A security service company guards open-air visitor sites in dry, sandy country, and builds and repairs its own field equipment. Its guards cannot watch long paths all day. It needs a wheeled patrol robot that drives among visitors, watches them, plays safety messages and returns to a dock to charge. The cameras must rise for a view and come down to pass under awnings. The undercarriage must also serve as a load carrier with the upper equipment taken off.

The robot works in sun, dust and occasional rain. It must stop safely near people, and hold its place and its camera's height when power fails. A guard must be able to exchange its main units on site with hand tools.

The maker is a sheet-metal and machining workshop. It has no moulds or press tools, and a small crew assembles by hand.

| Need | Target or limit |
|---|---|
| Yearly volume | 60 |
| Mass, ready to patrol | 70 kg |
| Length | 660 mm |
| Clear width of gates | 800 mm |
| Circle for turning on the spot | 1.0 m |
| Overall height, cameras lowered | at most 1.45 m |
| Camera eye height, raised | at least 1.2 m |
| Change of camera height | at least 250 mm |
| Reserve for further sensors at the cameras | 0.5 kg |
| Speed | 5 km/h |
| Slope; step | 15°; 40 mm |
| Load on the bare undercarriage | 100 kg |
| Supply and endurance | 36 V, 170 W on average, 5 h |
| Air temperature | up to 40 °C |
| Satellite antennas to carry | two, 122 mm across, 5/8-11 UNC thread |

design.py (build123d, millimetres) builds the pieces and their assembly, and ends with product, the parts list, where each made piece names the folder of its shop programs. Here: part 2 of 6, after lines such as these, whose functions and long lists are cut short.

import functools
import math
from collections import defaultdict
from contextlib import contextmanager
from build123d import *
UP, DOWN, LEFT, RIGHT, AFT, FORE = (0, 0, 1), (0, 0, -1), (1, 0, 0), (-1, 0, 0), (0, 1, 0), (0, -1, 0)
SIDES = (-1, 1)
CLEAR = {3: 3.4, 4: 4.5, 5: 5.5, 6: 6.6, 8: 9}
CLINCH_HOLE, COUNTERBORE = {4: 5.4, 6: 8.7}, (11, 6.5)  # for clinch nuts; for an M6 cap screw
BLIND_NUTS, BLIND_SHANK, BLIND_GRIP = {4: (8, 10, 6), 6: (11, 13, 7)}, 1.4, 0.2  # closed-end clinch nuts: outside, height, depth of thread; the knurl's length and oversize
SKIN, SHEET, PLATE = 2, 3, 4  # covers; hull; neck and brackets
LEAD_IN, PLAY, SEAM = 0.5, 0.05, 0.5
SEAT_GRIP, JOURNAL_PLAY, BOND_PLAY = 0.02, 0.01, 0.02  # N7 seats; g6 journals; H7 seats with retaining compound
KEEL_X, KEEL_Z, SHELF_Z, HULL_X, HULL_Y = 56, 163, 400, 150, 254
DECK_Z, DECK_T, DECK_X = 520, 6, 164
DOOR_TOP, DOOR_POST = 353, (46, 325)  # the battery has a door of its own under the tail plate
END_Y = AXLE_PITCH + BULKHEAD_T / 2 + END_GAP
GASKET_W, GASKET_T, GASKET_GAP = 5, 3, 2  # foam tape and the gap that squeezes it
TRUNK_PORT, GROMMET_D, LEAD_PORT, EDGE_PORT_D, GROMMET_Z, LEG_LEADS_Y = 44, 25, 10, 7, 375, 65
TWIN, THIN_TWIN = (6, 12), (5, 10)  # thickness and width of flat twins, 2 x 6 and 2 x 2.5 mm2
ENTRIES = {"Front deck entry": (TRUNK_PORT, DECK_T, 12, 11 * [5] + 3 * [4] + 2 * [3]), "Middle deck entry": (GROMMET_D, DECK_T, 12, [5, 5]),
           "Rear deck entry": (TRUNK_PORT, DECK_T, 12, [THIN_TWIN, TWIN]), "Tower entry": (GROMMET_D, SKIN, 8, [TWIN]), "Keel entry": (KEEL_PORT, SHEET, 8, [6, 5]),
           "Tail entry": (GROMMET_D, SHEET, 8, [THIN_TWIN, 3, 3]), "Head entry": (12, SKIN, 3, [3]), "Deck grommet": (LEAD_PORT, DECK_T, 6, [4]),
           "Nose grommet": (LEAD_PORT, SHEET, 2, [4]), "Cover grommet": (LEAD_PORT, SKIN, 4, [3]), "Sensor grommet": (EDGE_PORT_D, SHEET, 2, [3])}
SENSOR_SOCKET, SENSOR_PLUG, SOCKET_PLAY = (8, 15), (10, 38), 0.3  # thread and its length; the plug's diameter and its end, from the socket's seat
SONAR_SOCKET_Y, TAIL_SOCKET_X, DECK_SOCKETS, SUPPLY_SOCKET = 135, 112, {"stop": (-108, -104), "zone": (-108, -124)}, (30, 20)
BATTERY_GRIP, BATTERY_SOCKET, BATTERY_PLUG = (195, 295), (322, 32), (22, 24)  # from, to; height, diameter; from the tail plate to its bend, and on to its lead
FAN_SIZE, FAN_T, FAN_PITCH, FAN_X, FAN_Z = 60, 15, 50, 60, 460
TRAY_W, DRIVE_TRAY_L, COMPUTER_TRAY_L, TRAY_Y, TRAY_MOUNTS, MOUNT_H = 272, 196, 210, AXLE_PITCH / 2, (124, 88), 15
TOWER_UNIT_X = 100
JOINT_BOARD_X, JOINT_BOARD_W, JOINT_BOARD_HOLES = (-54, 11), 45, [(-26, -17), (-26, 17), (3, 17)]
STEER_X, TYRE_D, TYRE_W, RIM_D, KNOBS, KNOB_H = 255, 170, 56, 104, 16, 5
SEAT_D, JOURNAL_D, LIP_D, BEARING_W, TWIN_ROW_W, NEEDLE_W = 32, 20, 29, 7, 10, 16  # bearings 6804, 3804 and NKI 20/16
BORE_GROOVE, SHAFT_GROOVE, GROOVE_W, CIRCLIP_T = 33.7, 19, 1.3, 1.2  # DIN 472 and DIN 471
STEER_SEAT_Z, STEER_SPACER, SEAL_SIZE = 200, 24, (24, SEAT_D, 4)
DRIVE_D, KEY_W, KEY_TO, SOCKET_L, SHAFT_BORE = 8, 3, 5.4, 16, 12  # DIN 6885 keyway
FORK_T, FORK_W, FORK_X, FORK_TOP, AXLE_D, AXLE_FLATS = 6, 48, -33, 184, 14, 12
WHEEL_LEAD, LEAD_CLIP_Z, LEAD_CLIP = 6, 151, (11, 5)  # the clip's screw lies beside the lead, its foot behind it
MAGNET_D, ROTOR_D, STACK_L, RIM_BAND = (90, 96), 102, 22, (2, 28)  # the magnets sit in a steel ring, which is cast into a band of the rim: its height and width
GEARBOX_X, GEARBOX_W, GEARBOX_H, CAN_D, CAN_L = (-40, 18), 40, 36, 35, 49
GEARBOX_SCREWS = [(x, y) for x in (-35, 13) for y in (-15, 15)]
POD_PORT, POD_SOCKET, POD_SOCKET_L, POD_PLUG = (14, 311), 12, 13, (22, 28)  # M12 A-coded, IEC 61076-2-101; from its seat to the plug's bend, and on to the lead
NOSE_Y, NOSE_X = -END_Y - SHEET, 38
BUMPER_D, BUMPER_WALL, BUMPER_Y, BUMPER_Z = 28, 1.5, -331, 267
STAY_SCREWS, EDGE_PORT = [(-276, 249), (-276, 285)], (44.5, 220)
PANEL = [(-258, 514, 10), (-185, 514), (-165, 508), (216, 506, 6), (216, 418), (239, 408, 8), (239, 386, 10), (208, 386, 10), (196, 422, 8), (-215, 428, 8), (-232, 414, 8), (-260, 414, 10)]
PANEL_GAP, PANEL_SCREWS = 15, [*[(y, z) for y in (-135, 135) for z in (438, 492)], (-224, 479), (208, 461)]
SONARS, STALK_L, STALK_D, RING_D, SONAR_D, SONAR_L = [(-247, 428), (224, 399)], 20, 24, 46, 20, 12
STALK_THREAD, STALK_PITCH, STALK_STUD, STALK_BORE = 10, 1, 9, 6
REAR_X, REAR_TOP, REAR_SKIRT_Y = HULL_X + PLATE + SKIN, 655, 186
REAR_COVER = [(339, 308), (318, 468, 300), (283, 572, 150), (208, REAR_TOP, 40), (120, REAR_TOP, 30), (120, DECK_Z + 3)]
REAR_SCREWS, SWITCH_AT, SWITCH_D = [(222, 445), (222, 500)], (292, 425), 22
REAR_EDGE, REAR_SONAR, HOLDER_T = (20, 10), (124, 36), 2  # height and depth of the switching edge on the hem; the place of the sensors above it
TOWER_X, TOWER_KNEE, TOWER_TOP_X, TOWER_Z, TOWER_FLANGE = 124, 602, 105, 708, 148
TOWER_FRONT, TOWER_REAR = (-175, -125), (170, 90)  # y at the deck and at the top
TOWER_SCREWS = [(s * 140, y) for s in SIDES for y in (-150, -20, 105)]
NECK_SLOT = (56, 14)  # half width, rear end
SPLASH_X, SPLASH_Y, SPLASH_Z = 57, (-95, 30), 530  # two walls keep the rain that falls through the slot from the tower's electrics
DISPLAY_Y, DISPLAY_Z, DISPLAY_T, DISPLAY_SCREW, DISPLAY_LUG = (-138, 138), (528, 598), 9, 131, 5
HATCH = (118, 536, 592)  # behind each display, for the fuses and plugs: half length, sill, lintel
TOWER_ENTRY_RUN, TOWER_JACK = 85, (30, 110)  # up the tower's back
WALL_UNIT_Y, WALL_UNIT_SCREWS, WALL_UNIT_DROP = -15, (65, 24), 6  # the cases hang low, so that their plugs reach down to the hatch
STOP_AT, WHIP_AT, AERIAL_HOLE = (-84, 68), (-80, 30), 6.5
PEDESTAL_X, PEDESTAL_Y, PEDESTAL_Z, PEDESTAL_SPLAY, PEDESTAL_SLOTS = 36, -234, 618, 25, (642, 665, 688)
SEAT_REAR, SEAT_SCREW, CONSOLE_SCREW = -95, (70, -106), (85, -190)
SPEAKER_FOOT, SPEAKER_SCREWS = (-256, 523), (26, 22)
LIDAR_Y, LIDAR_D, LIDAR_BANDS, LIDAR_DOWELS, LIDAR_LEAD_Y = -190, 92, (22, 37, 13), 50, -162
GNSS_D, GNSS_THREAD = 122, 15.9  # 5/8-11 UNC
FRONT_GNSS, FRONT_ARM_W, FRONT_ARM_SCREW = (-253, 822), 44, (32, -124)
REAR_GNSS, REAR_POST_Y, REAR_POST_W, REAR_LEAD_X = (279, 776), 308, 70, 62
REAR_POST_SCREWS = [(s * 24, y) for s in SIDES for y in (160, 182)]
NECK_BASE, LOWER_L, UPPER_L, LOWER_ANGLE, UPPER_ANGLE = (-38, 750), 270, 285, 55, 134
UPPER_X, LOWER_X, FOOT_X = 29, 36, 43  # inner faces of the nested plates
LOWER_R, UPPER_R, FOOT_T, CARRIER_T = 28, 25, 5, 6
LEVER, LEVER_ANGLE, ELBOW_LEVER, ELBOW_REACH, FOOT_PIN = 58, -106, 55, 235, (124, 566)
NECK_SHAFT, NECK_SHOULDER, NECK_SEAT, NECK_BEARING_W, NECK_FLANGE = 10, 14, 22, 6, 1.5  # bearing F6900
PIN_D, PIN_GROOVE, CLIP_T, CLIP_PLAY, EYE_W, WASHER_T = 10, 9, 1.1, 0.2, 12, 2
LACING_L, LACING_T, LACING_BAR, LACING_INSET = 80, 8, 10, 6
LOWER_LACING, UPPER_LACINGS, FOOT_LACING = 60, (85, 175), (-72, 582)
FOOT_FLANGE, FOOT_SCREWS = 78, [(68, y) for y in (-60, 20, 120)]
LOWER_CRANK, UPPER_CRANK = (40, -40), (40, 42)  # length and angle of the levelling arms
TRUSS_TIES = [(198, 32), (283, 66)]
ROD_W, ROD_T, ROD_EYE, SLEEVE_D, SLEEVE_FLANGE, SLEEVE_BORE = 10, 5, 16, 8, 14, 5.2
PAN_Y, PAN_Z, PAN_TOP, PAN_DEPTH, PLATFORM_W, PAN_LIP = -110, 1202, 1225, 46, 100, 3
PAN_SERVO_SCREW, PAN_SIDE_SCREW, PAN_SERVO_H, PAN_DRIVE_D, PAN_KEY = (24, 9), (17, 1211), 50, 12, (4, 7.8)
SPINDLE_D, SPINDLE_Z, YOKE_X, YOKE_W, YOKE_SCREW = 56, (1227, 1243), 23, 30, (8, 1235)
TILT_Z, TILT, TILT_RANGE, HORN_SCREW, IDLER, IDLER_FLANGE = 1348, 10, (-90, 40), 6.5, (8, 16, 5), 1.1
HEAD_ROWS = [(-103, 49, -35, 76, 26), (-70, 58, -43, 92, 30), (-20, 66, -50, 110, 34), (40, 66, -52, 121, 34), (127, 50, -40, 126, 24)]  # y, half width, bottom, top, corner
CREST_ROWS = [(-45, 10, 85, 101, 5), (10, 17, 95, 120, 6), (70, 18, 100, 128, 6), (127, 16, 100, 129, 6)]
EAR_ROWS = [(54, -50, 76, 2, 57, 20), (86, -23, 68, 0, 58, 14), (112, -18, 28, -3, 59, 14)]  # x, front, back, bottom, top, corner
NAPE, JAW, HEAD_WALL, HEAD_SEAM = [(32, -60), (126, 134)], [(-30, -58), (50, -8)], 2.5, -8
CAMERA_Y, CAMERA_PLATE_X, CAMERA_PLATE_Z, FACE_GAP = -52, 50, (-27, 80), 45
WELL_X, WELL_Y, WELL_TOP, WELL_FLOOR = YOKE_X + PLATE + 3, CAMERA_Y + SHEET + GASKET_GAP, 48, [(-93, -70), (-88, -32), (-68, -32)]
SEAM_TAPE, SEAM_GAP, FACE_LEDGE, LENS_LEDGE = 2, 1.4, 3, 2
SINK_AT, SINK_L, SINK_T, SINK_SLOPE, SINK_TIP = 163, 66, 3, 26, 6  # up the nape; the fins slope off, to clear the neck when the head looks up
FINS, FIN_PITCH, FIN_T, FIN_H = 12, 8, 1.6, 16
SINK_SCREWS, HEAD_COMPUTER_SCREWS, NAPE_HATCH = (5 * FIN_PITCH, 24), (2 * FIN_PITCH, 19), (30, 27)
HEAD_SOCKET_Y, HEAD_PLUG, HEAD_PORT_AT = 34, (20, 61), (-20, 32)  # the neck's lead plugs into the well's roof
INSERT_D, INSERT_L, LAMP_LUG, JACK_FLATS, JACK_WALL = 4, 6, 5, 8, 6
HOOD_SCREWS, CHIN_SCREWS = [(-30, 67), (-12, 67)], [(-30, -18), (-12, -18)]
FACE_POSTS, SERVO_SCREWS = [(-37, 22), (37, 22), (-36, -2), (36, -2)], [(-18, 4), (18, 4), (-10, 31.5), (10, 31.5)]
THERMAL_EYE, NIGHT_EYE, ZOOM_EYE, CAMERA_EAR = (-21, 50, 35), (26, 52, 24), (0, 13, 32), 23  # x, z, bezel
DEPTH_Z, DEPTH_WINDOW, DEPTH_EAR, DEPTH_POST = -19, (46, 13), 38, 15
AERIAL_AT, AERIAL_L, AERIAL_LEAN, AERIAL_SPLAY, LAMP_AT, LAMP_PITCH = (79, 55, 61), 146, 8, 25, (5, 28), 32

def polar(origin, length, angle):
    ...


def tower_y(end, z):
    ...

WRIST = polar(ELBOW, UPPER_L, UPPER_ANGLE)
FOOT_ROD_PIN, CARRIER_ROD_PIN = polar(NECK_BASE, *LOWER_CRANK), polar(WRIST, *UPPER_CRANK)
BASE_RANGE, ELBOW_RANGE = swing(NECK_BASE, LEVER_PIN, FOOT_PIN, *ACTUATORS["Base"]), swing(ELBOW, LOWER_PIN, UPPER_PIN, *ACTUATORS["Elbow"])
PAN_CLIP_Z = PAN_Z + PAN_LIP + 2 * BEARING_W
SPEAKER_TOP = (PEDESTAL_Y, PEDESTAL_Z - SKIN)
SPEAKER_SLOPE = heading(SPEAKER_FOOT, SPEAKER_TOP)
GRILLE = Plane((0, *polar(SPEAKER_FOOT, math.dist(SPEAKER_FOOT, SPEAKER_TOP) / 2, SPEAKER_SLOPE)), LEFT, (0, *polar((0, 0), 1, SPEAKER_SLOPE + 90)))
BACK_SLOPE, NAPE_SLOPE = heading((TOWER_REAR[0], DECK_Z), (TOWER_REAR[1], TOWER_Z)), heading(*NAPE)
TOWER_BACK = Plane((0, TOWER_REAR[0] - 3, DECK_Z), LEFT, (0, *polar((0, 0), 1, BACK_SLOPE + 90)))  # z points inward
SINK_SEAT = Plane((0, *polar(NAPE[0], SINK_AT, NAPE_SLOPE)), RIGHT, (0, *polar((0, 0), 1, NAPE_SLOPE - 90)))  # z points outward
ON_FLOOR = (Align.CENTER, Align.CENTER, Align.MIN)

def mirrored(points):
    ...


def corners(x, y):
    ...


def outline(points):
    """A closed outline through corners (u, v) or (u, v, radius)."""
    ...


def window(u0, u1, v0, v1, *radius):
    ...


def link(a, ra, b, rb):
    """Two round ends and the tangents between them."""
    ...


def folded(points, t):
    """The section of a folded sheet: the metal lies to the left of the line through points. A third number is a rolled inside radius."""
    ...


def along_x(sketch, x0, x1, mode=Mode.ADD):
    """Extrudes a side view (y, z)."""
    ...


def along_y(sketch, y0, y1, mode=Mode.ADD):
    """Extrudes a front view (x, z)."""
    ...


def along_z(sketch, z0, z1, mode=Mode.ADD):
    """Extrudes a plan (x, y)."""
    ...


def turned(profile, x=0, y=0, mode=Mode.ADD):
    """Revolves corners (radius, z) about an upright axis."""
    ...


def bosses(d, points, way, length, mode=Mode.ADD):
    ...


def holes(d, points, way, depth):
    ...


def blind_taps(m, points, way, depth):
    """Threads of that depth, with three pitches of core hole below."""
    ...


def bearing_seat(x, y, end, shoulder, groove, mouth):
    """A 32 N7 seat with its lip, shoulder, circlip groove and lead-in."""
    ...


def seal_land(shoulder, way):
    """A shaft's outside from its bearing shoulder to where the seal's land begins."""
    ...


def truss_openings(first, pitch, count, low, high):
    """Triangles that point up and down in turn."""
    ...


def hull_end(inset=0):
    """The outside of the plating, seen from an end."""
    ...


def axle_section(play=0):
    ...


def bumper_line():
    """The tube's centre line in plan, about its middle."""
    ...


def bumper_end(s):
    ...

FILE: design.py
def make_bumper_tube():
    with BuildPart() as tube:
        with BuildSketch(bumper_end(1)):
            Circle(BUMPER_D / 2)
            Circle(BUMPER_D / 2 - BUMPER_WALL, mode=Mode.SUBTRACT)
        sweep(path=bumper_line())
    return tube.part


def make_bumper_stay():
    upper = [(BUMPER_Y, 11), (-288, 28, 6), (NOSE_Y - 5, 28, 4)]
    with BuildPart() as stay:
        along_x(outline([(p[0], BUMPER_Z + s * p[1], *p[2:]) for s in SIDES for p in upper[::s]]), 0, PLATE)
        holes(BUMPER_D, [(0, BUMPER_Y, BUMPER_Z)], LEFT, PLATE)
        holes(CLEAR[6] + 0.4, [(0, y, z) for y, z in STAY_SCREWS], LEFT, PLATE)
    return stay.part


def bumper_cap_profile():
    plug = BUMPER_D / 2 - BUMPER_WALL - 0.1
    return [(plug - 1, -18), (plug, -16), (plug, 0), (19, 0), (19, 10), (17, 12)]


def make_bumper_cap():
    profile = bumper_cap_profile()
    with BuildPart() as cap:
        turned([(0, profile[0][1]), *profile, (0, profile[-1][1])])
    return cap.part


# ---- Covers

def make_side_panel():
    with BuildPart() as panel:
        along_x(outline(PANEL), 0, SHEET)
        holes(CLEAR[4] + 0.5, [(0, y, z) for y, z in PANEL_SCREWS], LEFT, SHEET)
        holes(STALK_THREAD + 0.4, [(0, y, z) for y, z in SONARS], LEFT, SHEET)
    return panel.part


def stalk_profile():
    """The outside, from the threaded stud to the guard ring."""
    r = STALK_THREAD / 2
    return [(r - 0.7, -STALK_STUD), (r, 0.7 - STALK_STUD), (r, -SKIN), (r - 0.8, -SKIN), (r - 0.8, 0), (STALK_D / 2, 0), (STALK_D / 2, STALK_L - 9), (RING_D / 2, STALK_L - 4), (RING_D / 2, STALK_L)]


def stalk_recess():
    return [(RING_D / 2 - 4, STALK_L), (RING_D / 2 - 6, STALK_L - 2), (SONAR_D / 2, STALK_L - 2), (SONAR_D / 2, STALK_L - SONAR_L - 1)]


def make_sensor_stalk():
    with BuildPart() as stalk:
        turned([*stalk_profile(), *stalk_recess(), (STALK_BORE / 2, stalk_recess()[-1][1]), (STALK_BORE / 2, -STALK_STUD)])
    return stalk.part


def rear_face(i):
    """The outside of the rear cover, in the middle of one of its straights."""
    (y0, z0, *_), (y1, z1, *_) = REAR_COVER[i:i + 2]
    return Plane((0, (y0 + y1) / 2, (z0 + z1) / 2), LEFT, (0, z1 - z0, y0 - y1))


def make_rear_cover():
    half, (front, hem), beside_tower = REAR_X - SKIN, REAR_COVER[-1], TOWER_X + DISPLAY_T + 6
    with BuildPart() as cover:
        along_x(folded(REAR_COVER, SKIN), -half, half)
        along_y(window(-beside_tower, beside_tower, hem, DISPLAY_Z[1] + 3), front, front + SKIN, Mode.SUBTRACT)
        radius = REAR_COVER[-2][2] + SKIN
        centre = (front + radius, REAR_TOP - radius)
        along_x(outline([centre, polar(centre, 2 * radius, 155), (front - radius, hem), (centre[0], hem)]), -TOWER_X - 2, TOWER_X + 2, Mode.SUBTRACT)  # round the tower
        holes(CLINCH_HOLE[4], [(x, y, REAR_TOP) for x, y in REAR_POST_SCREWS], DOWN, SKIN)
        holes(LEAD_PORT, [rear_face(2).from_local_coords((REAR_LEAD_X, 0))], -rear_face(2).z_dir, SKIN)
        holes(GROMMET_D, [rear_face(0).from_local_coords(p) for p in mirrored([REAR_SONAR])], -rear_face(0).z_dir, SKIN)
        with BuildSketch(rear_face(0)):  # air slots
            with GridLocations(2 * FAN_X, 12, 2, 5):
                SlotOverall(80, 5)
        extrude(amount=-SKIN, mode=Mode.SUBTRACT)
    return cover.part


def make_left_rear_cheek():
    hem, *rolls, front = REAR_COVER
    with BuildPart() as cheek:
        along_x(outline([hem, *[(y, z, r + SKIN) for y, z, r in rolls], front, (REAR_SKIRT_Y, front[1], 2), (REAR_SKIRT_Y, hem[1], 6)]), 0, SKIN)
        holes(CLEAR[4] + 0.5, [(0, *p) for p in REAR_SCREWS], LEFT, SKIN)
        for y, z in (SONARS[1], PANEL_SCREWS[-1]):  # it slides past the sensor's lead and the panel's standoff
            along_x(link((y, z), 7, (REAR_SKIRT_Y - 7, z), 7), 0, SKIN, Mode.SUBTRACT)
    return cheek.part


def make_right_rear_cheek():
    with BuildPart() as cheek:
        add(make_left_rear_cheek())
        holes(SWITCH_D + 0.5, [(0, *SWITCH_AT)], LEFT, SKIN)
    return cheek.part


def make_cover_boss():
    return make_ring(CLEAR[4] + 0.5, 18, PLATE)


def tower_slope(s):
    """The outer face of the tower's sloping side, at the middle of the unit behind it."""
    return Plane((s * (TOWER_X + TOWER_TOP_X) / 2, WALL_UNIT_Y, (TOWER_KNEE + TOWER_Z) / 2), AFT, (s * (TOWER_Z - TOWER_KNEE), 0, TOWER_X - TOWER_TOP_X))


def make_tower_shell():
    low, high, middle = DECK_Z + 2 * SKIN, TOWER_Z - 2 * SKIN, sum(DISPLAY_Z) / 2
    edge = lambda end: [(tower_y(end, low), DECK_Z), (tower_y(end, low), low), (tower_y(end, high), high), (tower_y(end, high), TOWER_Z)]
    with BuildPart() as shell:
        along_y(folded(mirrored([(TOWER_FLANGE, DECK_Z + SKIN), (TOWER_X, DECK_Z + SKIN), (TOWER_X, TOWER_KNEE), (TOWER_TOP_X, TOWER_Z)]), SKIN), TOWER_FRONT[0], TOWER_REAR[0])
        along_x(outline(edge(TOWER_FRONT) + edge(TOWER_REAR)[::-1]), -TOWER_FLANGE, TOWER_FLANGE, Mode.INTERSECT)
        along_z(window(-NECK_SLOT[0], NECK_SLOT[0], TOWER_FRONT[0], NECK_SLOT[1], 8), TOWER_Z - SKIN, TOWER_Z, Mode.SUBTRACT)
        along_x(window(-HATCH[0], *HATCH, 8), -TOWER_X, TOWER_X, Mode.SUBTRACT)
        holes(CLEAR[4] + 1, [(x, y, DECK_Z) for x, y in TOWER_SCREWS], UP, SKIN)
        holes(CLINCH_HOLE[4], [(x, y, TOWER_Z) for x, y in mirrored([SEAT_SCREW])], DOWN, SKIN)
        holes(16.2, [(*STOP_AT, TOWER_Z)], DOWN, SKIN)  # 16 mm control device, IEC 60947-5-1
        holes(AERIAL_HOLE, [(*WHIP_AT, TOWER_Z)], DOWN, SKIN)
        for s in SIDES:
            holes(CLINCH_HOLE[4], [(s * TOWER_X, j * DISPLAY_SCREW, middle) for j in SIDES], (-s, 0, 0), SKIN)
            holes(CLEAR[4], [tower_slope(s).from_local_coords(p) for p in corners(*WALL_UNIT_SCREWS)], -tower_slope(s).z_dir, SKIN)
    return shell.part


def make_tower_back():
    run = lambda z: (z - DECK_Z) / math.sin(math.radians(BACK_SLOPE))
    with BuildPart() as back:
        extrude(TOWER_BACK * outline(mirrored([(TOWER_X - SKIN, 1.5), (TOWER_X - SKIN, run(TOWER_KNEE - 0.5)), (TOWER_TOP_X - 1.8, run(TOWER_Z - SKIN), 3)])), SKIN)
        for d, places in ((GROMMET_D, mirrored([(TOWER_UNIT_X, TOWER_ENTRY_RUN)])), (AERIAL_HOLE, [TOWER_JACK])):
            holes(d, [TOWER_BACK.from_local_coords(p) for p in places], TOWER_BACK.z_dir, SKIN)
    return back.part


def make_splash_wall():
    (front, back), top = SPLASH_Y, TOWER_Z - SKIN
    with BuildPart() as wall:
        along_x(outline([(front, SPLASH_Z, 8), (back, SPLASH_Z, 8), (back, top), (front, top)]), -SKIN / 2, SKIN / 2)
    return wall.part


def console_y(z):
    """The front face of the console's wall."""
    return tower_y(TOWER_FRONT, z) - 3.5


def make_console_wall():
    top, toe = TOWER_Z, CONSOLE_SCREW[1] - 8
    with BuildPart() as wall:
        along_x(folded([(console_y(top), top), (console_y(DECK_Z + SKIN), DECK_Z + SKIN), (toe, DECK_Z + SKIN)], SKIN), -TOWER_X, TOWER_X)
        along_y(outline(mirrored([(TOWER_X, DECK_Z), (TOWER_X, TOWER_KNEE), (TOWER_TOP_X, top)])), toe, 0, Mode.INTERSECT)
        along_y(window(-30, 30, DECK_Z, DECK_Z + 30), toe, 0, Mode.SUBTRACT)
        face = Plane((0, console_y(DECK_Z), DECK_Z), LEFT, (0, DECK_Z - top, TOWER_FRONT[1] - TOWER_FRONT[0]))
        extrude(face * window(-30, 30, 15, 165, 8), -SKIN, mode=Mode.SUBTRACT)  # way for speaker, cables and air
        holes(CLEAR[4] + 1, [(x, y, DECK_Z) for x, y in mirrored([CONSOLE_SCREW])], UP, SKIN)
    return wall.part


def pedestal_x(y):
    return PEDESTAL_X + (y - PEDESTAL_Y) * math.tan(math.radians(PEDESTAL_SPLAY))


def make_pedestal():
    splay = math.radians(PEDESTAL_SPLAY)
    reach = lambda z: (console_y(z) - PEDESTAL_Y - SKIN * math.sin(splay)) / math.cos(splay)
    corner = (PEDESTAL_X, PEDESTAL_Y)
    with BuildPart() as pedestal:
        along_z(folded(mirrored([polar(corner, reach(TOWER_Z), 90 - PEDESTAL_SPLAY), corner])[::-1], SKIN), PEDESTAL_Z, TOWER_Z)
        for s in SIDES:  # the wings end on the sloping wall
            wing = Plane((s * PEDESTAL_X, PEDESTAL_Y, 0), (s * math.sin(splay), math.cos(splay), 0), (math.cos(splay), -s * math.sin(splay), 0))
            extrude(wing * outline([(reach(PEDESTAL_Z), PEDESTAL_Z), (reach(TOWER_Z) + 1, PEDESTAL_Z), (reach(TOWER_Z), TOWER_Z)]), 2 * SKIN, both=True, mode=Mode.SUBTRACT)
        with BuildSketch(Plane.XZ.offset(-PEDESTAL_Y)):
            with Locations(*[(0, z) for z in PEDESTAL_SLOTS]):
                SlotOverall(48, 6)
                Circle(4.5)
        extrude(amount=-SKIN, mode=Mode.SUBTRACT)
    return pedestal.part


def make_pedestal_floor():
    back = console_y(PEDESTAL_Z - SKIN)
    with BuildPart() as floor:
        along_z(outline(mirrored([(PEDESTAL_X, PEDESTAL_Y, 4), (pedestal_x(back), back)])), PEDESTAL_Z - SKIN, PEDESTAL_Z)
        holes(40, [(0, LIDAR_Y, PEDESTAL_Z)], DOWN, SKIN)  # way to the lidar's screw
    return floor.part


def make_speaker_box():
    inward, top, foot = SPEAKER_SLOPE - 90, SPEAKER_TOP[1], DECK_Z + SKIN
    across = Plane((0, *SPEAKER_FOOT), LEFT, GRILLE.y_dir)
    with BuildPart() as box:
        extrude(across * folded(mirrored([(-PEDESTAL_X, 100), (-PEDESTAL_X, 0)]), SKIN), 130)
        along_x(outline([polar(SPEAKER_FOOT, -1, inward), polar(SPEAKER_TOP, -1, inward), polar(SPEAKER_TOP, 5, inward), (PEDESTAL_Y + 8, top), (console_y(top), top),
                         (console_y(foot + 4), foot + 4), (console_y(foot) - 4, foot), polar(SPEAKER_FOOT, 4.2, inward)]), -PEDESTAL_X, PEDESTAL_X, Mode.INTERSECT)
        with BuildSketch(GRILLE):
            with GridLocations(6.5, 6.5, 7, 7):
                Circle(2.1)
            with Locations(*corners(*SPEAKER_SCREWS)):
                Circle(CLEAR[3] / 2)
        extrude(amount=-SKIN, mode=Mode.SUBTRACT)
    return box.part


def make_lidar_seat():
    knee = console_y(TOWER_Z)
    with BuildPart() as seat:
        along_z(outline(mirrored([(PEDESTAL_X, PEDESTAL_Y, 4), (pedestal_x(knee), knee, 6), (pedestal_x(knee), SEAT_REAR, 6)])), TOWER_Z, TOWER_Z + PLATE)
        holes(CLEAR[6], [(0, LIDAR_Y, TOWER_Z)], UP, PLATE)
        holes(4.2, [(s * LIDAR_DOWELS / 2, LIDAR_Y, TOWER_Z) for s in SIDES], UP, PLATE)
        holes(12, [(0, LIDAR_LEAD_Y, TOWER_Z)], UP, PLATE)
        holes(CLEAR[4] + 1, [(x, y, TOWER_Z) for x, y in mirrored([SEAT_SCREW])], UP, PLATE)
        holes(4, [(x, y, TOWER_Z) for x, y in mirrored([FRONT_ARM_SCREW])], UP, PLATE)
    return seat.part


def make_antenna_arm():
    (y, top), foot, back, half = FRONT_GNSS, TOWER_Z + PLATE, SEAT_REAR, FRONT_ARM_W / 2
    with BuildPart() as arm:
        along_x(folded([(FRONT_ARM_SCREW[1] - 17, foot), (back, foot), (back, top), (y - 28, top)], PLATE), -half, half)
        along_z(window(-FRONT_ARM_SCREW[0] - 8, FRONT_ARM_SCREW[0] + 8, FRONT_ARM_SCREW[1] - 17, FRONT_ARM_SCREW[1] + 9, 4), foot, foot + PLATE)
        holes(CLEAR[4], [(*p, foot) for p in mirrored([FRONT_ARM_SCREW])], UP, PLATE)
        holes(GNSS_THREAD + 0.6, [(0, y, top)], DOWN, PLATE)
    return arm.part


def make_antenna_gusset():
    back, top = SEAT_REAR - PLATE, FRONT_GNSS[1] - PLATE
    with BuildPart() as gusset:
        along_x(outline([(back, top - 60), (back, top - 7), (back - 7, top), (-222, top), (-222, top - 6), (-180, top - 24), (back - 22, top - 26, 10), (back - 8, top - 60)]), -PLATE / 2, PLATE / 2)
    return gusset.part


def make_antenna_post():
    y, top = REAR_GNSS
    with BuildPart() as post:
        along_x(folded([(REAR_POST_SCREWS[0][1] - 8, REAR_TOP), (REAR_POST_Y, REAR_TOP), (REAR_POST_Y, top), (y - 26, top)], PLATE), -REAR_POST_W / 2, REAR_POST_W / 2)
        holes(CLEAR[4], [(*p, REAR_TOP) for p in REAR_POST_SCREWS], UP, PLATE)
        holes(GNSS_THREAD + 0.6, [(0, y, top)], DOWN, PLATE)
    return post.part


# ---- Neck

def lacing_screws(middle):
    return [middle + s * (LACING_L - LACING_BAR) / 2 for s in SIDES]


def make_left_foot_cheek():
    (y, z), r, outer = NECK_BASE, 26, FOOT_X + FOOT_T
    front, back = FOOT_LACING[0] - 10, FOOT_PIN[0] + 14
    with BuildPart() as cheek:
        along_y(folded([(FOOT_X, z + r), (FOOT_X, DECK_Z), (FOOT_FLANGE, DECK_Z)], FOOT_T), front, back)
        along_x(outline([(front, DECK_Z), (back, DECK_Z), (back, FOOT_PIN[1] + 10, 10), (4, 680, 20), (4, z - 18, 10), (y + r - 6, z + r, 20), (y - r, z + r, 24), (y - r, 680, 20), (front, 630, 20)]), FOOT_X, FOOT_FLANGE, Mode.INTERSECT)
        for opening in ([(-52, 550, 5), (20, 550, 5), (-45, 660, 5)], [(40, 550, 5), (112, 550, 5), (-28, 672, 5)]):
            along_x(outline(opening), FOOT_X, outer, Mode.SUBTRACT)
        for d, places in ((NECK_SHAFT, [NECK_BASE]), (PIN_D, [FOOT_PIN]), (5, [FOOT_ROD_PIN]), (CLEAR[4], [(FOOT_LACING[0], at) for at in lacing_screws(FOOT_LACING[1])])):
            holes(d, [(FOOT_X, *p) for p in places], LEFT, FOOT_T)
        holes(CLEAR[5], [(FOOT_X, y + u, z + v) for u, v in corners(10, 10)], LEFT, FOOT_T)
        holes(PIN_D + 2, [(FOOT_X, *polar(NECK_BASE, LEVER, LEVER_ANGLE + BASE_RANGE[1]))], LEFT, FOOT_T)  # the lever's pin is pushed out through it
        holes(CLEAR[6] + 0.6, [(*p, DECK_Z) for p in FOOT_SCREWS], UP, FOOT_T)
    return cheek.part


def make_right_foot_cheek():
    with BuildPart() as cheek:
        add(make_left_foot_cheek())
        mirror(about=Plane.YZ, mode=Mode.REPLACE)
    return cheek.part


def make_lower_truss_plate():
    lever = polar((0, 0), LEVER, LEVER_ANGLE - LOWER_ANGLE)
    with BuildPart() as plate:
        along_z(link((0, 0), LOWER_R, (LOWER_L, 0), LOWER_R), 0, PLATE)
        along_z(link((0, 0), LOWER_R - 4, lever, 10), 0, PLATE)
        truss_openings(44, 24, 7, -15, 15)
        truss_openings(239, 19, 1, -18, 12)
        holes(NECK_SEAT, [(0, 0)], UP, PLATE)
        holes(NECK_SHAFT, [(LOWER_L, 0)], UP, PLATE)
        holes(6.5, [polar((LOWER_L, 0), 18, angle) for angle in range(-120, 121, 48)], UP, PLATE)
        holes(PIN_D, [lever, (LOWER_L - ELBOW_LEVER, 0)], UP, PLATE)
        holes(CLEAR[4], [(u, s * (LOWER_R - LACING_INSET)) for s in SIDES for u in lacing_screws(LOWER_LACING)], UP, PLATE)
    return plate.part


def make_upper_truss_plate():
    with BuildPart() as plate:
        along_z(link((0, 0), UPPER_R, (UPPER_L, 0), UPPER_R), 0, PLATE)
        root, tip = TRUSS_TIES  # the strut under the head
        along_z(outline([(root[0] - 38, UPPER_R - 1), (tip[0] + 8, tip[1] + 11, 7), (UPPER_L + 16, 16)]), 0, PLATE)
        along_z(outline([(root[0] + 8, UPPER_R + 1, 2), (root[0] + 8, root[1] + 3, 2), (tip[0], tip[1] - 4, 5), (UPPER_L + 5, UPPER_R + 1, 3)]), 0, PLATE, Mode.SUBTRACT)
        holes(CLEAR[4], TRUSS_TIES, UP, PLATE)
        truss_openings(38, 24, 8, -12, 17)
        truss_openings(256, 17, 1, 16, -10)
        holes(NECK_SEAT, [(0, 0), (UPPER_L, 0)], UP, PLATE)
        holes(PIN_D, [(ELBOW_REACH, 0)], UP, PLATE)
        holes(CLEAR[4], [(u, LACING_INSET - UPPER_R) for middle in UPPER_LACINGS for u in lacing_screws(middle)], UP, PLATE)
    return plate.part


def lacing(half):
    """A cross-braced spacer between two plates."""
    u, v, t, brace = LACING_L / 2 - LACING_BAR, half - 6, LACING_T / 2, 5
    with BuildPart() as plate:
        Box(LACING_L, 2 * half, LACING_T)
        for s in SIDES:
            along_z(outline([(s * u, brace - v, 2), (s * u, v - brace, 2), (s * brace, 0, 2)]), -t, t, Mode.SUBTRACT)
            along_z(outline([(brace - u, s * v, 2), (u - brace, s * v, 2), (0, s * brace, 2)]), -t, t, Mode.SUBTRACT)
            blind_taps(4, [(at, s * half, 0) for at in lacing_screws(0)], (0, -s, 0), 10)
    return plate.part


def make_foot_lacing():
    return lacing(FOOT_X)


def make_lower_lacing():
    return lacing(LOWER_X)


def make_upper_lacing():
    return lacing(UPPER_X)


def shaft_end(inner):
    """One end of a pivot shaft whose bearings sit in plates at inner."""
    r, shoulder, end = (NECK_SHAFT - JOURNAL_PLAY) / 2, inner - NECK_FLANGE, inner + LOWER_X - UPPER_X + PLATE - 0.5
    return [(r - LEAD_IN, end), (r, end - LEAD_IN), (r, shoulder), (NECK_SHOULDER / 2 - 0.5, shoulder)]


def clip_grooves(inner):
    """Where the grooves of an actuator pin begin: beside the eye, and inside the plates at inner."""
    width = CLIP_T + PLAY
    return [z for near in (EYE_W / 2 + CLIP_PLAY, inner - CLIP_PLAY - width) for z in (near, -near - width)]


def pin_end(inner):
    r, end = (PIN_D - PLAY) / 2, inner + PLATE + LEAD_IN
    return [(r - LEAD_IN, end), (r, end - LEAD_IN)]


def actuator_pin(inner):  # with its four clips off, it is pushed out through the plates
    end = pin_end(inner)
    with BuildPart() as pin:
        turned([(0, end[0][1]), *end, *[(r, -z) for r, z in reversed(end)], (0, -end[0][1])])
        for z in clip_grooves(inner):
            turned([(PIN_GROOVE / 2, z), (PIN_D, z), (PIN_D, z + CLIP_T + PLAY), (PIN_GROOVE / 2, z + CLIP_T + PLAY)], mode=Mode.SUBTRACT)
    return pin.part


def tie_end():
    return [(3.5, UPPER_X), (4, UPPER_X - LEAD_IN)]


def spindle(end, m, depth):
    """A pin with two like ends, each tapped."""
    tip = end[0][1]
    with BuildPart() as pin:
        turned([(0, tip), *end, *[(r, -z) for r, z in reversed(end)], (0, -tip)])
        for s in SIDES:
            blind_taps(m, [(0, 0, s * tip)], (0, 0, -s), depth)
    return pin.part


SHAFT_TAP, TIE_TAP = (5, 12), (4, 11)  # thread and depth


def make_base_shaft():
    return spindle(shaft_end(LOWER_X), *SHAFT_TAP)


def make_neck_shaft():
    return spindle(shaft_end(UPPER_X), *SHAFT_TAP)


def make_foot_pin():
    return actuator_pin(FOOT_X)


def make_lower_pin():
    return actuator_pin(LOWER_X)


def make_upper_pin():
    return actuator_pin(UPPER_X)


def make_truss_tie():
    return spindle(tie_end(), *TIE_TAP)


def make_ring(bore, outside, width):
    with BuildPart() as ring:
        with BuildSketch():
            Circle(outside / 2)
            Circle(bore / 2, mode=Mode.SUBTRACT)
        extrude(amount=width)
    return ring.part


BEARING_SPACER = (SEAT_D - 4, SEAT_D - 0.2, STEER_SPACER)  # bore, outside, width
INNER_SPACER = (JOURNAL_D + 0.2, JOURNAL_D + 3.5, STEER_SPACER)
SPACER_BELT = (BEARING_SPACER[0] - 0.6, 16)  # it keeps the inner spacer on the axis until the shaft is in
PIVOT_SPACER = (NECK_SHAFT + 0.2, NECK_SHOULDER - 0.5, LOWER_X - UPPER_X + NECK_FLANGE - NECK_BEARING_W)


def make_bearing_spacer():
    return make_ring(*BEARING_SPACER)


def inner_spacer_end():
    """The outside, from one face to the belt."""
    (_, outside, width), (belt, length) = INNER_SPACER, SPACER_BELT
    return [(outside / 2, width / 2), (outside / 2, length / 2 + 2), (belt / 2, length / 2)]


def make_inner_spacer():
    r, half = INNER_SPACER[0] / 2, INNER_SPACER[2] / 2
    end = [(r, half - LEAD_IN), (r + LEAD_IN, half), *inner_spacer_end()]
    with BuildPart() as spacer:
        turned([*end, *[(radius, -z) for radius, z in reversed(end)]])
    return spacer.part


def make_pivot_spacer():
    return make_ring(*PIVOT_SPACER)


SHORT_SLEEVE = FOOT_X - LOWER_X - PLATE
LONG_SLEEVE = SHORT_SLEEVE + FOOT_X + FOOT_T - LOWER_X - CARRIER_T
SLEEVE_L = ROD_T + 0.5


def sleeve_profile(collar):
    r, top = (SLEEVE_D - PLAY) / 2, collar + SLEEVE_L
    return [(r - 0.3, top), (r, top - 0.3), (r, collar), (SLEEVE_FLANGE / 2, collar), (SLEEVE_FLANGE / 2, 0)]


def sleeve(collar):
    profile = sleeve_profile(collar)
    with BuildPart() as bush:
        turned([(SLEEVE_BORE / 2, profile[0][1]), *profile, (SLEEVE_BORE / 2, 0)])
    return bush.part


def make_rod_sleeve():
    return sleeve(SHORT_SLEEVE)


def make_long_rod_sleeve():
    return sleeve(LONG_SLEEVE)


def level_rod(length):
    with BuildPart() as rod:
        with BuildSketch() as flat:
            Rectangle(length, ROD_W, align=(Align.MIN, Align.CENTER))
            with Locations((0, 0), (length, 0)):
                Circle(ROD_EYE / 2)
            fillet([v for v in flat.vertices() if abs(v.Y) > 1], 10)
        extrude(amount=ROD_T)
        holes(SLEEVE_D, [(0, 0), (length, 0)], UP, ROD_T)
    return rod.part


def make_lower_level_rod():
    return level_rod(LOWER_L)


def make_upper_level_rod():
    return level_rod(UPPER_L)


def make_elbow_crank():
    tips = [polar((0, 0), *arm) for arm in (LOWER_CRANK, UPPER_CRANK)]
    with BuildPart() as crank:
        for tip in tips:
            along_z(link((0, 0), 12, tip, ROD_EYE / 2), 0, ROD_T)
        holes(SLEEVE_D, [(0, 0)], UP, ROD_T)
        holes(5, tips, UP, ROD_T)
    return crank.part


# ---- Head

def make_carrier_cheek():
    front, top, (y, z) = PAN_Y - PAN_DEPTH / 2 - 1, PAN_TOP - PLATE - 0.3, WRIST
    with BuildPart() as cheek:
        along_x(outline([(front, top, 2), (CARRIER_ROD_PIN[0] + 20, top, 10), (y + 14, z - 18, 16), (front, z - 48, 7)]), 0, CARRIER_T)
        along_x(outline([(front + 8, 1198, 3), (front + 44, 1198, 3), (front + 8, 1144, 3)]), 0, CARRIER_T, Mode.SUBTRACT)
        holes(NECK_SHAFT, [(0, y, z)], LEFT, CARRIER_T)
        holes(5, [(0, *CARRIER_ROD_PIN)], LEFT, CARRIER_T)
        holes(CLEAR[4], [(0, PAN_Y + s * PAN_SIDE_SCREW[0], PAN_SIDE_SCREW[1]) for s in SIDES], LEFT, CARRIER_T)
    return cheek.part

def make_pan_base():
    half = PAN_DEPTH / 2
    with BuildPart() as base:
        along_z(window(-LOWER_X, LOWER_X, -half, half), PAN_Z, PAN_TOP)
        along_z(window(-PLATFORM_W / 2, PLATFORM_W / 2, -half, half, 5), PAN_TOP - PLATE, PAN_TOP)
        bearing_seat(0, 0, PAN_Z, PAN_Z + PAN_LIP, PAN_CLIP_Z, PAN_TOP)
        blind_taps(3, [(x, y, PAN_Z) for x, y in corners(*PAN_SERVO_SCREW)], UP, 7)
        for s in SIDES:
            blind_taps(4, [(s * LOWER_X, j * PAN_SIDE_SCREW[0], PAN_SIDE_SCREW[1]) for j in SIDES], (-s, 0, 0), 10)
    return base.part


def pan_spindle_profile():
    r, g, end, clip = (JOURNAL_D - JOURNAL_PLAY) / 2, SHAFT_GROOVE / 2, PAN_Z + 0.3, PAN_Z + PAN_LIP
    return [(r - 0.3, end), (r, end + 0.3), (r, clip - GROOVE_W), (g, clip - GROOVE_W), (g, clip), (r, clip), (r, PAN_CLIP_Z), *seal_land(PAN_CLIP_Z, 1),
            (SEAL_SIZE[0] / 2, SPINDLE_Z[0]), (SPINDLE_D / 2, SPINDLE_Z[0]), (SPINDLE_D / 2, SPINDLE_Z[1])]


def make_pan_spindle():
    profile, (key_w, key_to) = pan_spindle_profile(), PAN_KEY
    with BuildPart() as hub:
        turned([(PAN_DRIVE_D / 2, profile[0][1]), *profile, (PAN_DRIVE_D / 2, SPINDLE_Z[1])])
        along_z(window(-YOKE_X, YOKE_X, -SPINDLE_D, SPINDLE_D), PAN_Z, SPINDLE_Z[1], Mode.INTERSECT)
        along_z(window(0, key_to, -key_w / 2, key_w / 2), PAN_Z, SPINDLE_Z[1], Mode.SUBTRACT)  # DIN 6885 keyway
        for s in SIDES:
            blind_taps(4, [(s * YOKE_X, j * YOKE_SCREW[0], YOKE_SCREW[1]) for j in SIDES], (-s, 0, 0), 10)
    return hub.part


def yoke_arm(d, places):
    half = YOKE_W / 2
    with BuildPart() as arm:
        along_x(outline(mirrored([(half, SPINDLE_Z[0], 3), (half, TILT_Z + half, 14)])), 0, PLATE)
        along_x(window(-7, 7, SPINDLE_Z[1] + 6, SPINDLE_Z[1] + 22, 5), 0, PLATE, Mode.SUBTRACT)
        holes(CLEAR[4], [(0, s * YOKE_SCREW[0], YOKE_SCREW[1]) for s in SIDES], LEFT, PLATE)
        holes(d, [(0, y, TILT_Z + z) for y, z in places], LEFT, PLATE)
    return arm.part


def make_drive_yoke_arm():
    return yoke_arm(CLEAR[3], corners(HORN_SCREW, HORN_SCREW))


def make_idler_yoke_arm():
    return yoke_arm(IDLER[1], [(0, 0)])


def camera_screws(eye):
    """The zoom camera's ears lie level, the others' upright."""
    x, z, _ = eye
    return [(x + s * CAMERA_EAR, z) if eye == ZOOM_EYE else (x, z + s * CAMERA_EAR) for s in SIDES]


def make_camera_plate():
    ears = [p for eye in (THERMAL_EYE, NIGHT_EYE, ZOOM_EYE) for p in camera_screws(eye)]
    notch = WELL_X + SKIN + 1
    with BuildPart() as plate:
        along_z(folded(mirrored([(-CAMERA_PLATE_X, -4), (-CAMERA_PLATE_X, CAMERA_Y)]), SHEET), *CAMERA_PLATE_Z)
        along_y(window(-notch, notch, CAMERA_PLATE_Z[0], HEAD_SEAM + SEAM_GAP / 2), CAMERA_Y, CAMERA_Y + SHEET, Mode.SUBTRACT)
        holes(3, [(x, CAMERA_Y, z) for x, z in FACE_POSTS + ears + mirrored([(DEPTH_EAR, DEPTH_Z)])], AFT, SHEET)
        holes(CLEAR[3], [(x, CAMERA_Y, z) for x, z in SERVO_SCREWS], AFT, SHEET)
        holes(3, [(-CAMERA_PLATE_X, y, z) for y, z in HOOD_SCREWS + CHIN_SCREWS], LEFT, 2 * CAMERA_PLATE_X)
    return plate.part


def face_outline(inset):
    _, half, low, high, r = HEAD_ROWS[0]
    inset += HEAD_WALL + 0.2
    return window(inset - half, half - inset, low + inset, high - inset, r - inset)


def face_sheet(y, t, play, post_d):
    w, h = DEPTH_WINDOW[0] / 2 + play, DEPTH_WINDOW[1] / 2 + play
    with BuildPart() as face:
        along_y(face_outline(0), y, y + t)
        for x, z, d in (THERMAL_EYE, NIGHT_EYE, ZOOM_EYE):
            holes(d + 2 * play, [(x, y, z)], AFT, t)
        along_y(window(-w, w, DEPTH_Z - h, DEPTH_Z + h, 3), y, y + t, Mode.SUBTRACT)
        holes(post_d, [(x, y, z) for x, z in FACE_POSTS], AFT, t)
    return face.part


def make_face_plate():
    return face_sheet(CAMERA_Y - FACE_GAP - SHEET, SHEET, 0.4, CLEAR[3])


def make_face_gasket():  # the face plate squeezes it on the shell's ledge and on the cameras' collars
    return face_sheet(CAMERA_Y - FACE_GAP, GASKET_T, 0.1, 7)


def make_well_gasket():
    x, top, foot, half = WELL_X + SKIN / 2, WELL_TOP + SKIN / 2, HEAD_SEAM - SEAM_GAP / 2 + SEAM_TAPE, GASKET_W / 2
    with BuildPart() as gasket:
        along_y(outline(mirrored([(x - half, top - half), (x - half, foot), (x + half, foot), (x + half, top + half)])), CAMERA_Y + SHEET, CAMERA_Y + SHEET + GASKET_T)
    return gasket.part


def head_body(inset):
    """The head with its two ears and its sloping nape; with an inset, the room inside."""
    with BuildPart() as body:
        loft([Plane.XZ.offset(-y) * window(inset - w, w - inset, low + inset, high - inset, r - inset) for y, w, low, high, r in HEAD_ROWS])
        if not inset:
            loft([Plane.XZ.offset(-y) * window(-w, w, low, high, r) for y, w, low, high, r in CREST_ROWS])
        for s in SIDES:
            loft([Plane.YZ.offset(s * (x - inset)) * window(a + inset, b - inset, low + inset, high - inset, r - inset) for x, a, b, low, high, r in EAR_ROWS])
        for (y0, z0), (y1, z1) in (NAPE, JAW):
            split(bisect_by=Plane((0, y0, z0), LEFT, (0, z0 - z1, y1 - y0)).offset(inset))
    return body.part


def lamp_screws(x):
    return [(x, LAMP_AT[0], LAMP_AT[1] + s * LAMP_PITCH / 2) for s in SIDES]


def nape_hatch(margin=0):
    x, y = (half + margin for half in NAPE_HATCH)
    return window(-x, x, -y, y, 3 + margin)


def sink_screws():
    return [SINK_SEAT.from_local_coords(p) for p in corners(*SINK_SCREWS)]


@functools.cache
def head_shell():
    (x, y, z), ear, ledge, back = AERIAL_AT, EAR_ROWS[-1][0], CAMERA_Y - FACE_GAP + GASKET_GAP, HEAD_ROWS[-1][0]
    (toe, bottom), (step, floor), (heel, _) = WELL_FLOOR
    with BuildPart() as room:
        add(head_body(HEAD_WALL))
        for s in SIDES:  # bosses for the screws, the lamps and the aerials
            holes(12, [(s * (CAMERA_PLATE_X + 0.2), *p) for p in HOOD_SCREWS + CHIN_SCREWS], (s, 0, 0), 20)
            holes(10, lamp_screws(s * ear), (-s, 0, 0), INSERT_L + 4)
            holes(15, [(s * x, y, z)], DOWN, JACK_WALL + 3)
        extrude(SINK_SEAT * nape_hatch(GASKET_W + HEAD_WALL), -GASKET_GAP - HEAD_WALL, mode=Mode.SUBTRACT)
        holes(10, sink_screws(), -SINK_SEAT.z_dir, INSERT_L + 4)
        along_y(face_outline(-10) - face_outline(FACE_LEDGE), ledge, ledge + HEAD_WALL, Mode.SUBTRACT)
        along_x(outline([(toe - SKIN, bottom), (step - SKIN, floor + SKIN), (heel - SKIN / 2, floor + SKIN), (CAMERA_Y - SKIN, HEAD_SEAM - 4.5), (CAMERA_Y - SKIN, HEAD_SEAM),
                         (WELL_Y, HEAD_SEAM + SEAM), (WELL_Y, WELL_TOP + SKIN), (back, WELL_TOP + SKIN), (back, bottom)]), -WELL_X - SKIN, WELL_X + SKIN, Mode.SUBTRACT)
    with BuildPart() as shell:
        add(head_body(0))
        bosses(14, [(s * x, y, z) for s in SIDES], DOWN, 8)
        add(room.part, mode=Mode.SUBTRACT)
        along_x(outline([*WELL_FLOOR, (WELL_Y, HEAD_SEAM), (WELL_Y, WELL_TOP), (back, WELL_TOP), (back, bottom)]), -WELL_X, WELL_X, Mode.SUBTRACT)
        for s in SIDES:
            places = [(s * CAMERA_PLATE_X, *p) for p in HOOD_SCREWS + CHIN_SCREWS]
            holes(CLEAR[3] + 0.2, places, (s, 0, 0), 4)
            holes(7, [(at + 3 * s, *p) for at, *p in places], (s, 0, 0), 20)
            holes(AERIAL_HOLE, [(s * x, y, z)], DOWN, JACK_WALL)
            hexagon(JACK_FLATS + 0.4, z - JACK_WALL - 4, z - JACK_WALL, Mode.SUBTRACT, (s * x, y))  # it holds the jack while its nut is tightened from outside
            holes(INSERT_D, lamp_screws(s * ear), (-s, 0, 0), INSERT_L + 1.5)
            holes(8, [(s * ear, *LAMP_AT)], (-s, 0, 0), 4)
        for d, at in ((POD_SOCKET + 2 * SOCKET_PLAY, (0, HEAD_SOCKET_Y)), (ENTRIES["Head entry"][0], HEAD_PORT_AT)):
            holes(d, [(*at, WELL_TOP)], UP, SKIN)
        extrude(SINK_SEAT * nape_hatch(), -GASKET_GAP - HEAD_WALL, mode=Mode.SUBTRACT)
        extrude(SINK_SEAT * nape_hatch(GASKET_W), -GASKET_GAP, mode=Mode.SUBTRACT)
        holes(INSERT_D, sink_screws(), -SINK_SEAT.z_dir, INSERT_L + 1.5)
    return shell.part


def make_hood():
    with BuildPart() as hood:
        add(head_shell())
        split(bisect_by=Plane.XY.offset(HEAD_SEAM + SEAM_GAP / 2), keep=Keep.TOP)
    return hood.part


def make_chin():
    with BuildPart() as chin:
        add(head_shell())
        split(bisect_by=Plane.XY.offset(HEAD_SEAM - SEAM_GAP / 2), keep=Keep.BOTTOM)
    return chin.part


def make_seam_gasket():
    rim = make_chin().faces().filter_by(Plane.XY).group_by(Axis.Z)[-1]
    with BuildPart() as gasket:
        extrude(rim, SEAM_TAPE, dir=UP)
    return gasket.part


def make_sink_gasket():
    with BuildPart() as gasket:
        along_z(nape_hatch(GASKET_W - SEAM) - nape_hatch(SEAM), -GASKET_GAP, GASKET_T - GASKET_GAP)
    return gasket.part


def sink_section():
    """A stock comb profile, as corners (x, z)."""
    top, fins = SINK_T + FIN_H, [(i - (FINS - 1) / 2) * FIN_PITCH for i in range(FINS)]
    comb = [(x + s * FIN_T / 2, z) for x in fins for s in SIDES for z in (SINK_T, top)[::-s]]
    return [(comb[0][0], 0), *comb[1:-1], (comb[-1][0], 0)]


def make_heat_sink():
    with BuildPart() as sink:
        along_y(outline(sink_section()), -SINK_L / 2, SINK_L / 2)
        split(bisect_by=Plane((0, SINK_L / 2, SINK_TIP), LEFT, (0, *polar((0, 0), 1, 90 - SINK_SLOPE))), keep=Keep.BOTTOM)
        holes(CLEAR[3] + 0.2, corners(*SINK_SCREWS) + corners(*HEAD_COMPUTER_SCREWS), UP, SINK_T)
    return sink.part


# ---- Standard parts

def hexagon(flats, z0, z1, mode=Mode.ADD, at=(0, 0)):
    along_z(outline([polar(at, flats / math.sqrt(3), angle) for angle in range(0, 360, 60)]), z0, z1, mode)


def make_cap_screw(m, length):
    head, key = {3: (5.5, 2.5), 4: (7, 3), 6: (10, 5), 8: (13, 6)}[m]
    with BuildPart() as screw:
        turned([(0, -length), (m / 2, -length), (m / 2, 0), (head / 2, 0), (head / 2, m), (0, m)])
        hexagon(key, m / 2, m, Mode.SUBTRACT)
    return screw.part


def make_button_screw(m, length):
    head, key = {3: (5.7, 2), 4: (7.6, 2.5), 5: (9.5, 3), 6: (10.5, 4)}[m]
    r, h = head / 2, 0.55 * m
    with BuildPart() as screw:
        turned([(0, -length), (m / 2, -length), (m / 2, 0), (r, 0), (0.92 * r, 0.4 * h), (0.7 * key, h), (0, h)])
        hexagon(key, 0.4 * h, h, Mode.SUBTRACT)
    return screw.part


def make_shoulder_screw(d, length):
    m, thread, head, high, key = {8: (6, 11, 13, 5.5, 4), 10: (8, 13, 16, 7, 5)}[d]
    r = d / 2 - 0.015
    with BuildPart() as screw:
        turned([(0, -thread), (m / 2, -thread), (m / 2, 0), (r, 0), (r, length), (head / 2, length), (head / 2, length + high), (0, length + high)])
        hexagon(key, length + high / 2, length + high, Mode.SUBTRACT)
    return screw.part


def make_nut(m, flats, high, collar=0):
    with BuildPart() as nut:
        hexagon(flats, 0, high)
        if collar:
            bosses(0.9 * flats, [(0, 0, high)], UP, collar)
        holes(m, [(0, 0)], UP, high + collar)
    return nut.part


def make_antenna_bolt():
    with BuildPart() as bolt:
        hexagon(23.8, 0, 10)
        bosses(GNSS_THREAD, [(0, 0)], DOWN, 19)
    return bolt.part


def make_standoff(m, length, stud):
    with BuildPart() as standoff:
        hexagon({3: 5.5, 4: 7, 5: 8}[m], 0, length)
        bosses(m, [(0, 0)], DOWN, stud)
        holes(m, [(0, 0, length)], DOWN, 2 * m + 1)
    return standoff.part


def make_flanged_ring(bore, outside, length, flange, flange_t):
    """A bush, clinch nut or bearing ring: its flange stands on z = 0, its body goes down."""
    with BuildPart() as ring:
        turned([(bore / 2, flange_t), (flange / 2, flange_t), (flange / 2, 0), (outside / 2, 0), (outside / 2, flange_t - length), (bore / 2, flange_t - length)])
    return ring.part


def make_blind_nut(m):
    (outside, high, deep), shank = BLIND_NUTS[m], (CLINCH_HOLE[m] + BLIND_GRIP) / 2
    with BuildPart() as nut:
        turned([(0, deep), (m / 2, deep), (m / 2, -BLIND_SHANK), (shank, -BLIND_SHANK), (shank, 0), (outside / 2, 0), (outside / 2, high), (0, high)])
    return nut.part


def make_clip(bore, outside, t, gap):
    with BuildPart() as clip:
        with BuildSketch():
            Circle(outside / 2)
            Circle(bore / 2, mode=Mode.SUBTRACT)
            Rectangle(outside, gap, align=(Align.MIN, Align.CENTER), mode=Mode.SUBTRACT)
        extrude(amount=t)
    return clip.part


def make_circlip(groove, back, lug, gap):
    """DIN 471 where back and lug stand outward from the groove, DIN 472 where they are negative."""
    eye, r = abs(lug) / 2 - PLAY, (groove + lug) / 2
    eyes = [polar((0, 0), r, s * math.degrees(math.asin((gap / 2 + eye - SEAM) / r))) for s in SIDES]
    with BuildPart() as clip:
        add(make_clip(*sorted((groove, groove + 2 * back)), CIRCLIP_T, gap))
        bosses(2 * eye, eyes, UP, CIRCLIP_T)
        holes(2, eyes, UP, CIRCLIP_T)
    return clip.part


def make_spring_pin(d, length):
    return make_ring(0.6 * d, d + 0.04, length)


def make_grommet(hole, panel, proud, bore=0):
    r = hole / 2
    with BuildPart() as grommet:
        turned([(bore / 2, proud), (r + 2.5, proud, 0.8), (r + 2.5, 0), (r, 0), (r, -panel), (r + 0.6, -panel), (r - 0.8, -panel - 2.5), (bore / 2, -panel - 2.5)])
    return grommet.part


def entry_spots(piece):
    hole, _, _, leads = ENTRIES[piece]
    rings = [(hole / 4, len(leads))] if 1 < len(leads) < 5 else [(0, 1), (8, 6), (16, 13)]
    return [polar((0, 0), r, 360 * i / count) for r, count in rings for i in range(count)]


def make_entry(piece):  # frame and sealing inserts as one
    hole, panel, proud, leads = ENTRIES[piece]
    with BuildPart() as entry:
        add(make_grommet(hole, panel, proud))
        with BuildSketch(Plane.XY.offset(proud)):
            for size, spot in zip(leads, entry_spots(piece)):
                with Locations(spot):
                    if size in (TWIN, THIN_TWIN):
                        SlotOverall(size[1], size[0], rotation=90)
                    else:
                        Circle(size / 2)
        extrude(amount=-proud - panel - 3, mode=Mode.SUBTRACT)
    return entry.part


def make_round_socket(d, length):  # its flange seats on z = 0, behind the wall
    r = d / 2
    with BuildPart() as socket:
        turned([(0, -7), (r - 1, -7), (r - 1, -2.5), (r + 2, -2.5), (r + 2, 0), (r, 0), (r, length), (r - 1.7, length), (r - 1.7, length - 8), (0, length - 8)])
    return socket.part


def make_round_plug(d, length, outside, end):
    r, ring = d / 2, length - 6
    with BuildPart() as plug:
        turned([(0, ring), (r - 1.9, ring), (r - 1.9, length), (r, length), (r, ring), (outside / 2, ring), (outside / 2, end - d), (outside / 2 - 2, end), (0, end)])
    return plug.part


def make_supply_socket():
    (d, length), bore = SUPPLY_SOCKET, BATTERY_SOCKET[1] / 2 - 4
    with BuildPart() as socket:
        turned([(0, -12), (bore, -12), (bore, -3), (d / 2 + 4, -3), (d / 2 + 4, 0), (d / 2, 0), (d / 2, length), (bore, length), (bore, length - 15), (0, length - 15)])
    return socket.part


def make_pod_plug():
    r, (bend, arm) = POD_SOCKET / 2, POD_PLUG
    with BuildPart() as elbow:
        turned([(0, 6), (4.1, 6), (4.1, POD_SOCKET_L), (r, POD_SOCKET_L), (r, 6), (7.5, 6), (7.5, 15), (6.5, 15), (6.5, bend + 7, 3), (0, bend + 7)])
        bosses(11, [(0, 0, bend)], LEFT, arm)
    return elbow.part


def make_shaft_seal():  # its rubber seat is oversize
    bore, outside, width = SEAL_SIZE
    return make_ring(bore, outside + 0.2, width)


def make_end_gasket():
    with BuildPart() as gasket:
        along_y(hull_end(), 0, GASKET_T)
        along_y(hull_end(GASKET_W), 0, GASKET_T, Mode.SUBTRACT)
    return gasket.part


def make_tail_gasket():
    with BuildPart() as gasket:
        add(make_end_gasket())
        split(bisect_by=Plane.XY.offset(DOOR_TOP), keep=Keep.TOP)
    return gasket.part


def make_door_gasket():  # it runs on across the door's top edge
    edge = DOOR_TOP - GASKET_GAP
    with BuildPart() as gasket:
        add(make_end_gasket())
        split(bisect_by=Plane.XY.offset(DOOR_TOP), keep=Keep.BOTTOM)
        along_y(window(-KEEL_X, KEEL_X, edge, edge + GASKET_T), GASKET_T, GASKET_T + SHEET)
    return gasket.part


def make_wall_gasket():
    with BuildPart() as gasket:
        Box(GASKET_T, 2 * (END_Y - GASKET_T), GASKET_T, align=ON_FLOOR)
    return gasket.part


def make_lead_clip():  # its screw is on z
    x, z = LEAD_CLIP
    with BuildPart() as clip:
        along_z(outline([(-4.5, -4.5, 4), (x, -4.5), (x, 4.5), (-4.5, 4.5, 4)]), 0, 1)
        bosses(2 * z - 0.2, [(x, -4.5, z)], AFT, 9)
        holes(WHEEL_LEAD, [(x, -4.5, z)], AFT, 9)
        holes(CLEAR[4], [(0, 0)], UP, 1)
    return clip.part


def make_rubber_mount():
    with BuildPart() as mount:
        turned([(0, -10), (2, -10), (2, 0), (7.5, 0), (7.5, MOUNT_H), (2, MOUNT_H), (2, MOUNT_H - 6), (0, MOUNT_H - 6)])
    return mount.part


# ---- Hub motor wheel: its axis is z, which points outward

def make_hub_axle():
    with BuildPart() as axle:
        turned([(0, 21), (7.5, 21), (7.5, -25.5), (10, -25.5), (10, FORK_X), (0, FORK_X)])
        along_z(axle_section(), FORK_X - 17, FORK_X)
        holes(7, [(0, 0, FORK_X - 17)], UP, 38)  # the lead's way
    return axle.part


def make_hub_stator():
    with BuildPart() as stator:
        turned([(7.5, -11), (12, -11), (12, -2), (28, -2), (28, -11), (44.5, -11), (44.5, 11), (28, 11), (28, 1), (12, 1), (12, 11), (7.5, 11)])
        with PolarLocations(39.5, 27):
            Box(14, 2.5, 22, mode=Mode.SUBTRACT)
    return stator.part


def make_hub_brake():  # magnet and disc
    with BuildPart() as brake:
        turned([(12, -15.8), (44, -15.8), (44, -12), (27, -12), (27, -2), (12, -2)])
    return brake.part


def make_hub_rim():
    r, bore, (band, width) = RIM_D / 2, MAGNET_D[1] / 2, RIM_BAND
    with BuildPart() as rim:
        turned([(0, 24), (6, 24), (7, 25.5), (14, 25.5), (16, 23.5), (36, 22), (38, 25), (40, 25), (42, 22), (r, 21), (r, -21), (bore, -21), (bore, 18), (19, 18), (19, 13), (16, 13), (16, 22), (0, 22)])
        turned([(r, -width / 2), (r + band, -width / 2), (r + band, width / 2), (r, width / 2)])
        holes(ROTOR_D, [(0, 0, -STACK_L / 2)], UP, STACK_L)
        hexagon(8, 24, 26.5)  # the cap's bolt
    return rim.part


def make_hub_cover():
    with BuildPart() as cover:
        turned([(16, -25), (40, -25), (RIM_D / 2, -23.5), (RIM_D / 2, -21), (19, -21), (19, -16), (16, -16)])
        bosses(5.5, [(*polar((0, 0), 48, angle), -23) for angle in range(0, 360, 60)], DOWN, 3)  # the heads of its screws
    return cover.part


def make_tyre():
    r, half, bead = TYRE_D / 2, TYRE_W / 2, RIM_D / 2
    with BuildPart() as tyre:
        turned([(bead, -21), (bead + 10, -half), (r - 7, -half), (r - 1.5, 8 - half), (r, -6), (r, 6), (r - 1.5, half - 8), (r - 7, half), (bead + 10, half), (bead, 21)])
        holes(RIM_D + 2 * RIM_BAND[0], [(0, 0, -RIM_BAND[1] / 2)], UP, RIM_BAND[1])
        for z0, z1, depth, stagger in ((-half, -8, KNOB_H + 3, 0), (-8, 8, KNOB_H, 80 / KNOBS), (8, half, KNOB_H + 3, 0)):
            with BuildSketch(Plane.XY.offset(z0)):
                with PolarLocations(r, KNOBS, stagger):
                    Rectangle(2 * depth, 14)
            extrude(amount=z1 - z0, mode=Mode.SUBTRACT)
    return tyre.part


# ---- Steering motor: its face lies on z = 0, the output points down

def make_steering_motor():
    with BuildPart() as motor:
        along_z(window(*GEARBOX_X, -GEARBOX_W / 2, GEARBOX_W / 2, 3), 0, GEARBOX_H)
        bosses(CAN_D, [(GEARBOX_X[0], 0, GEARBOX_H / 2)], RIGHT, CAN_L)
        holes(DRIVE_D + 0.1, [(0, 0)], UP, GEARBOX_H)
        holes(29, [(0, 0, 10)], UP, 14)
        with Locations(*[(*p, GEARBOX_H) for p in GEARBOX_SCREWS]):
            CounterBoreHole(CLEAR[4] / 2, 4, 3)
        holes(3, [(*p, GEARBOX_H) for p in JOINT_BOARD_HOLES], DOWN, 8)
    return motor.part
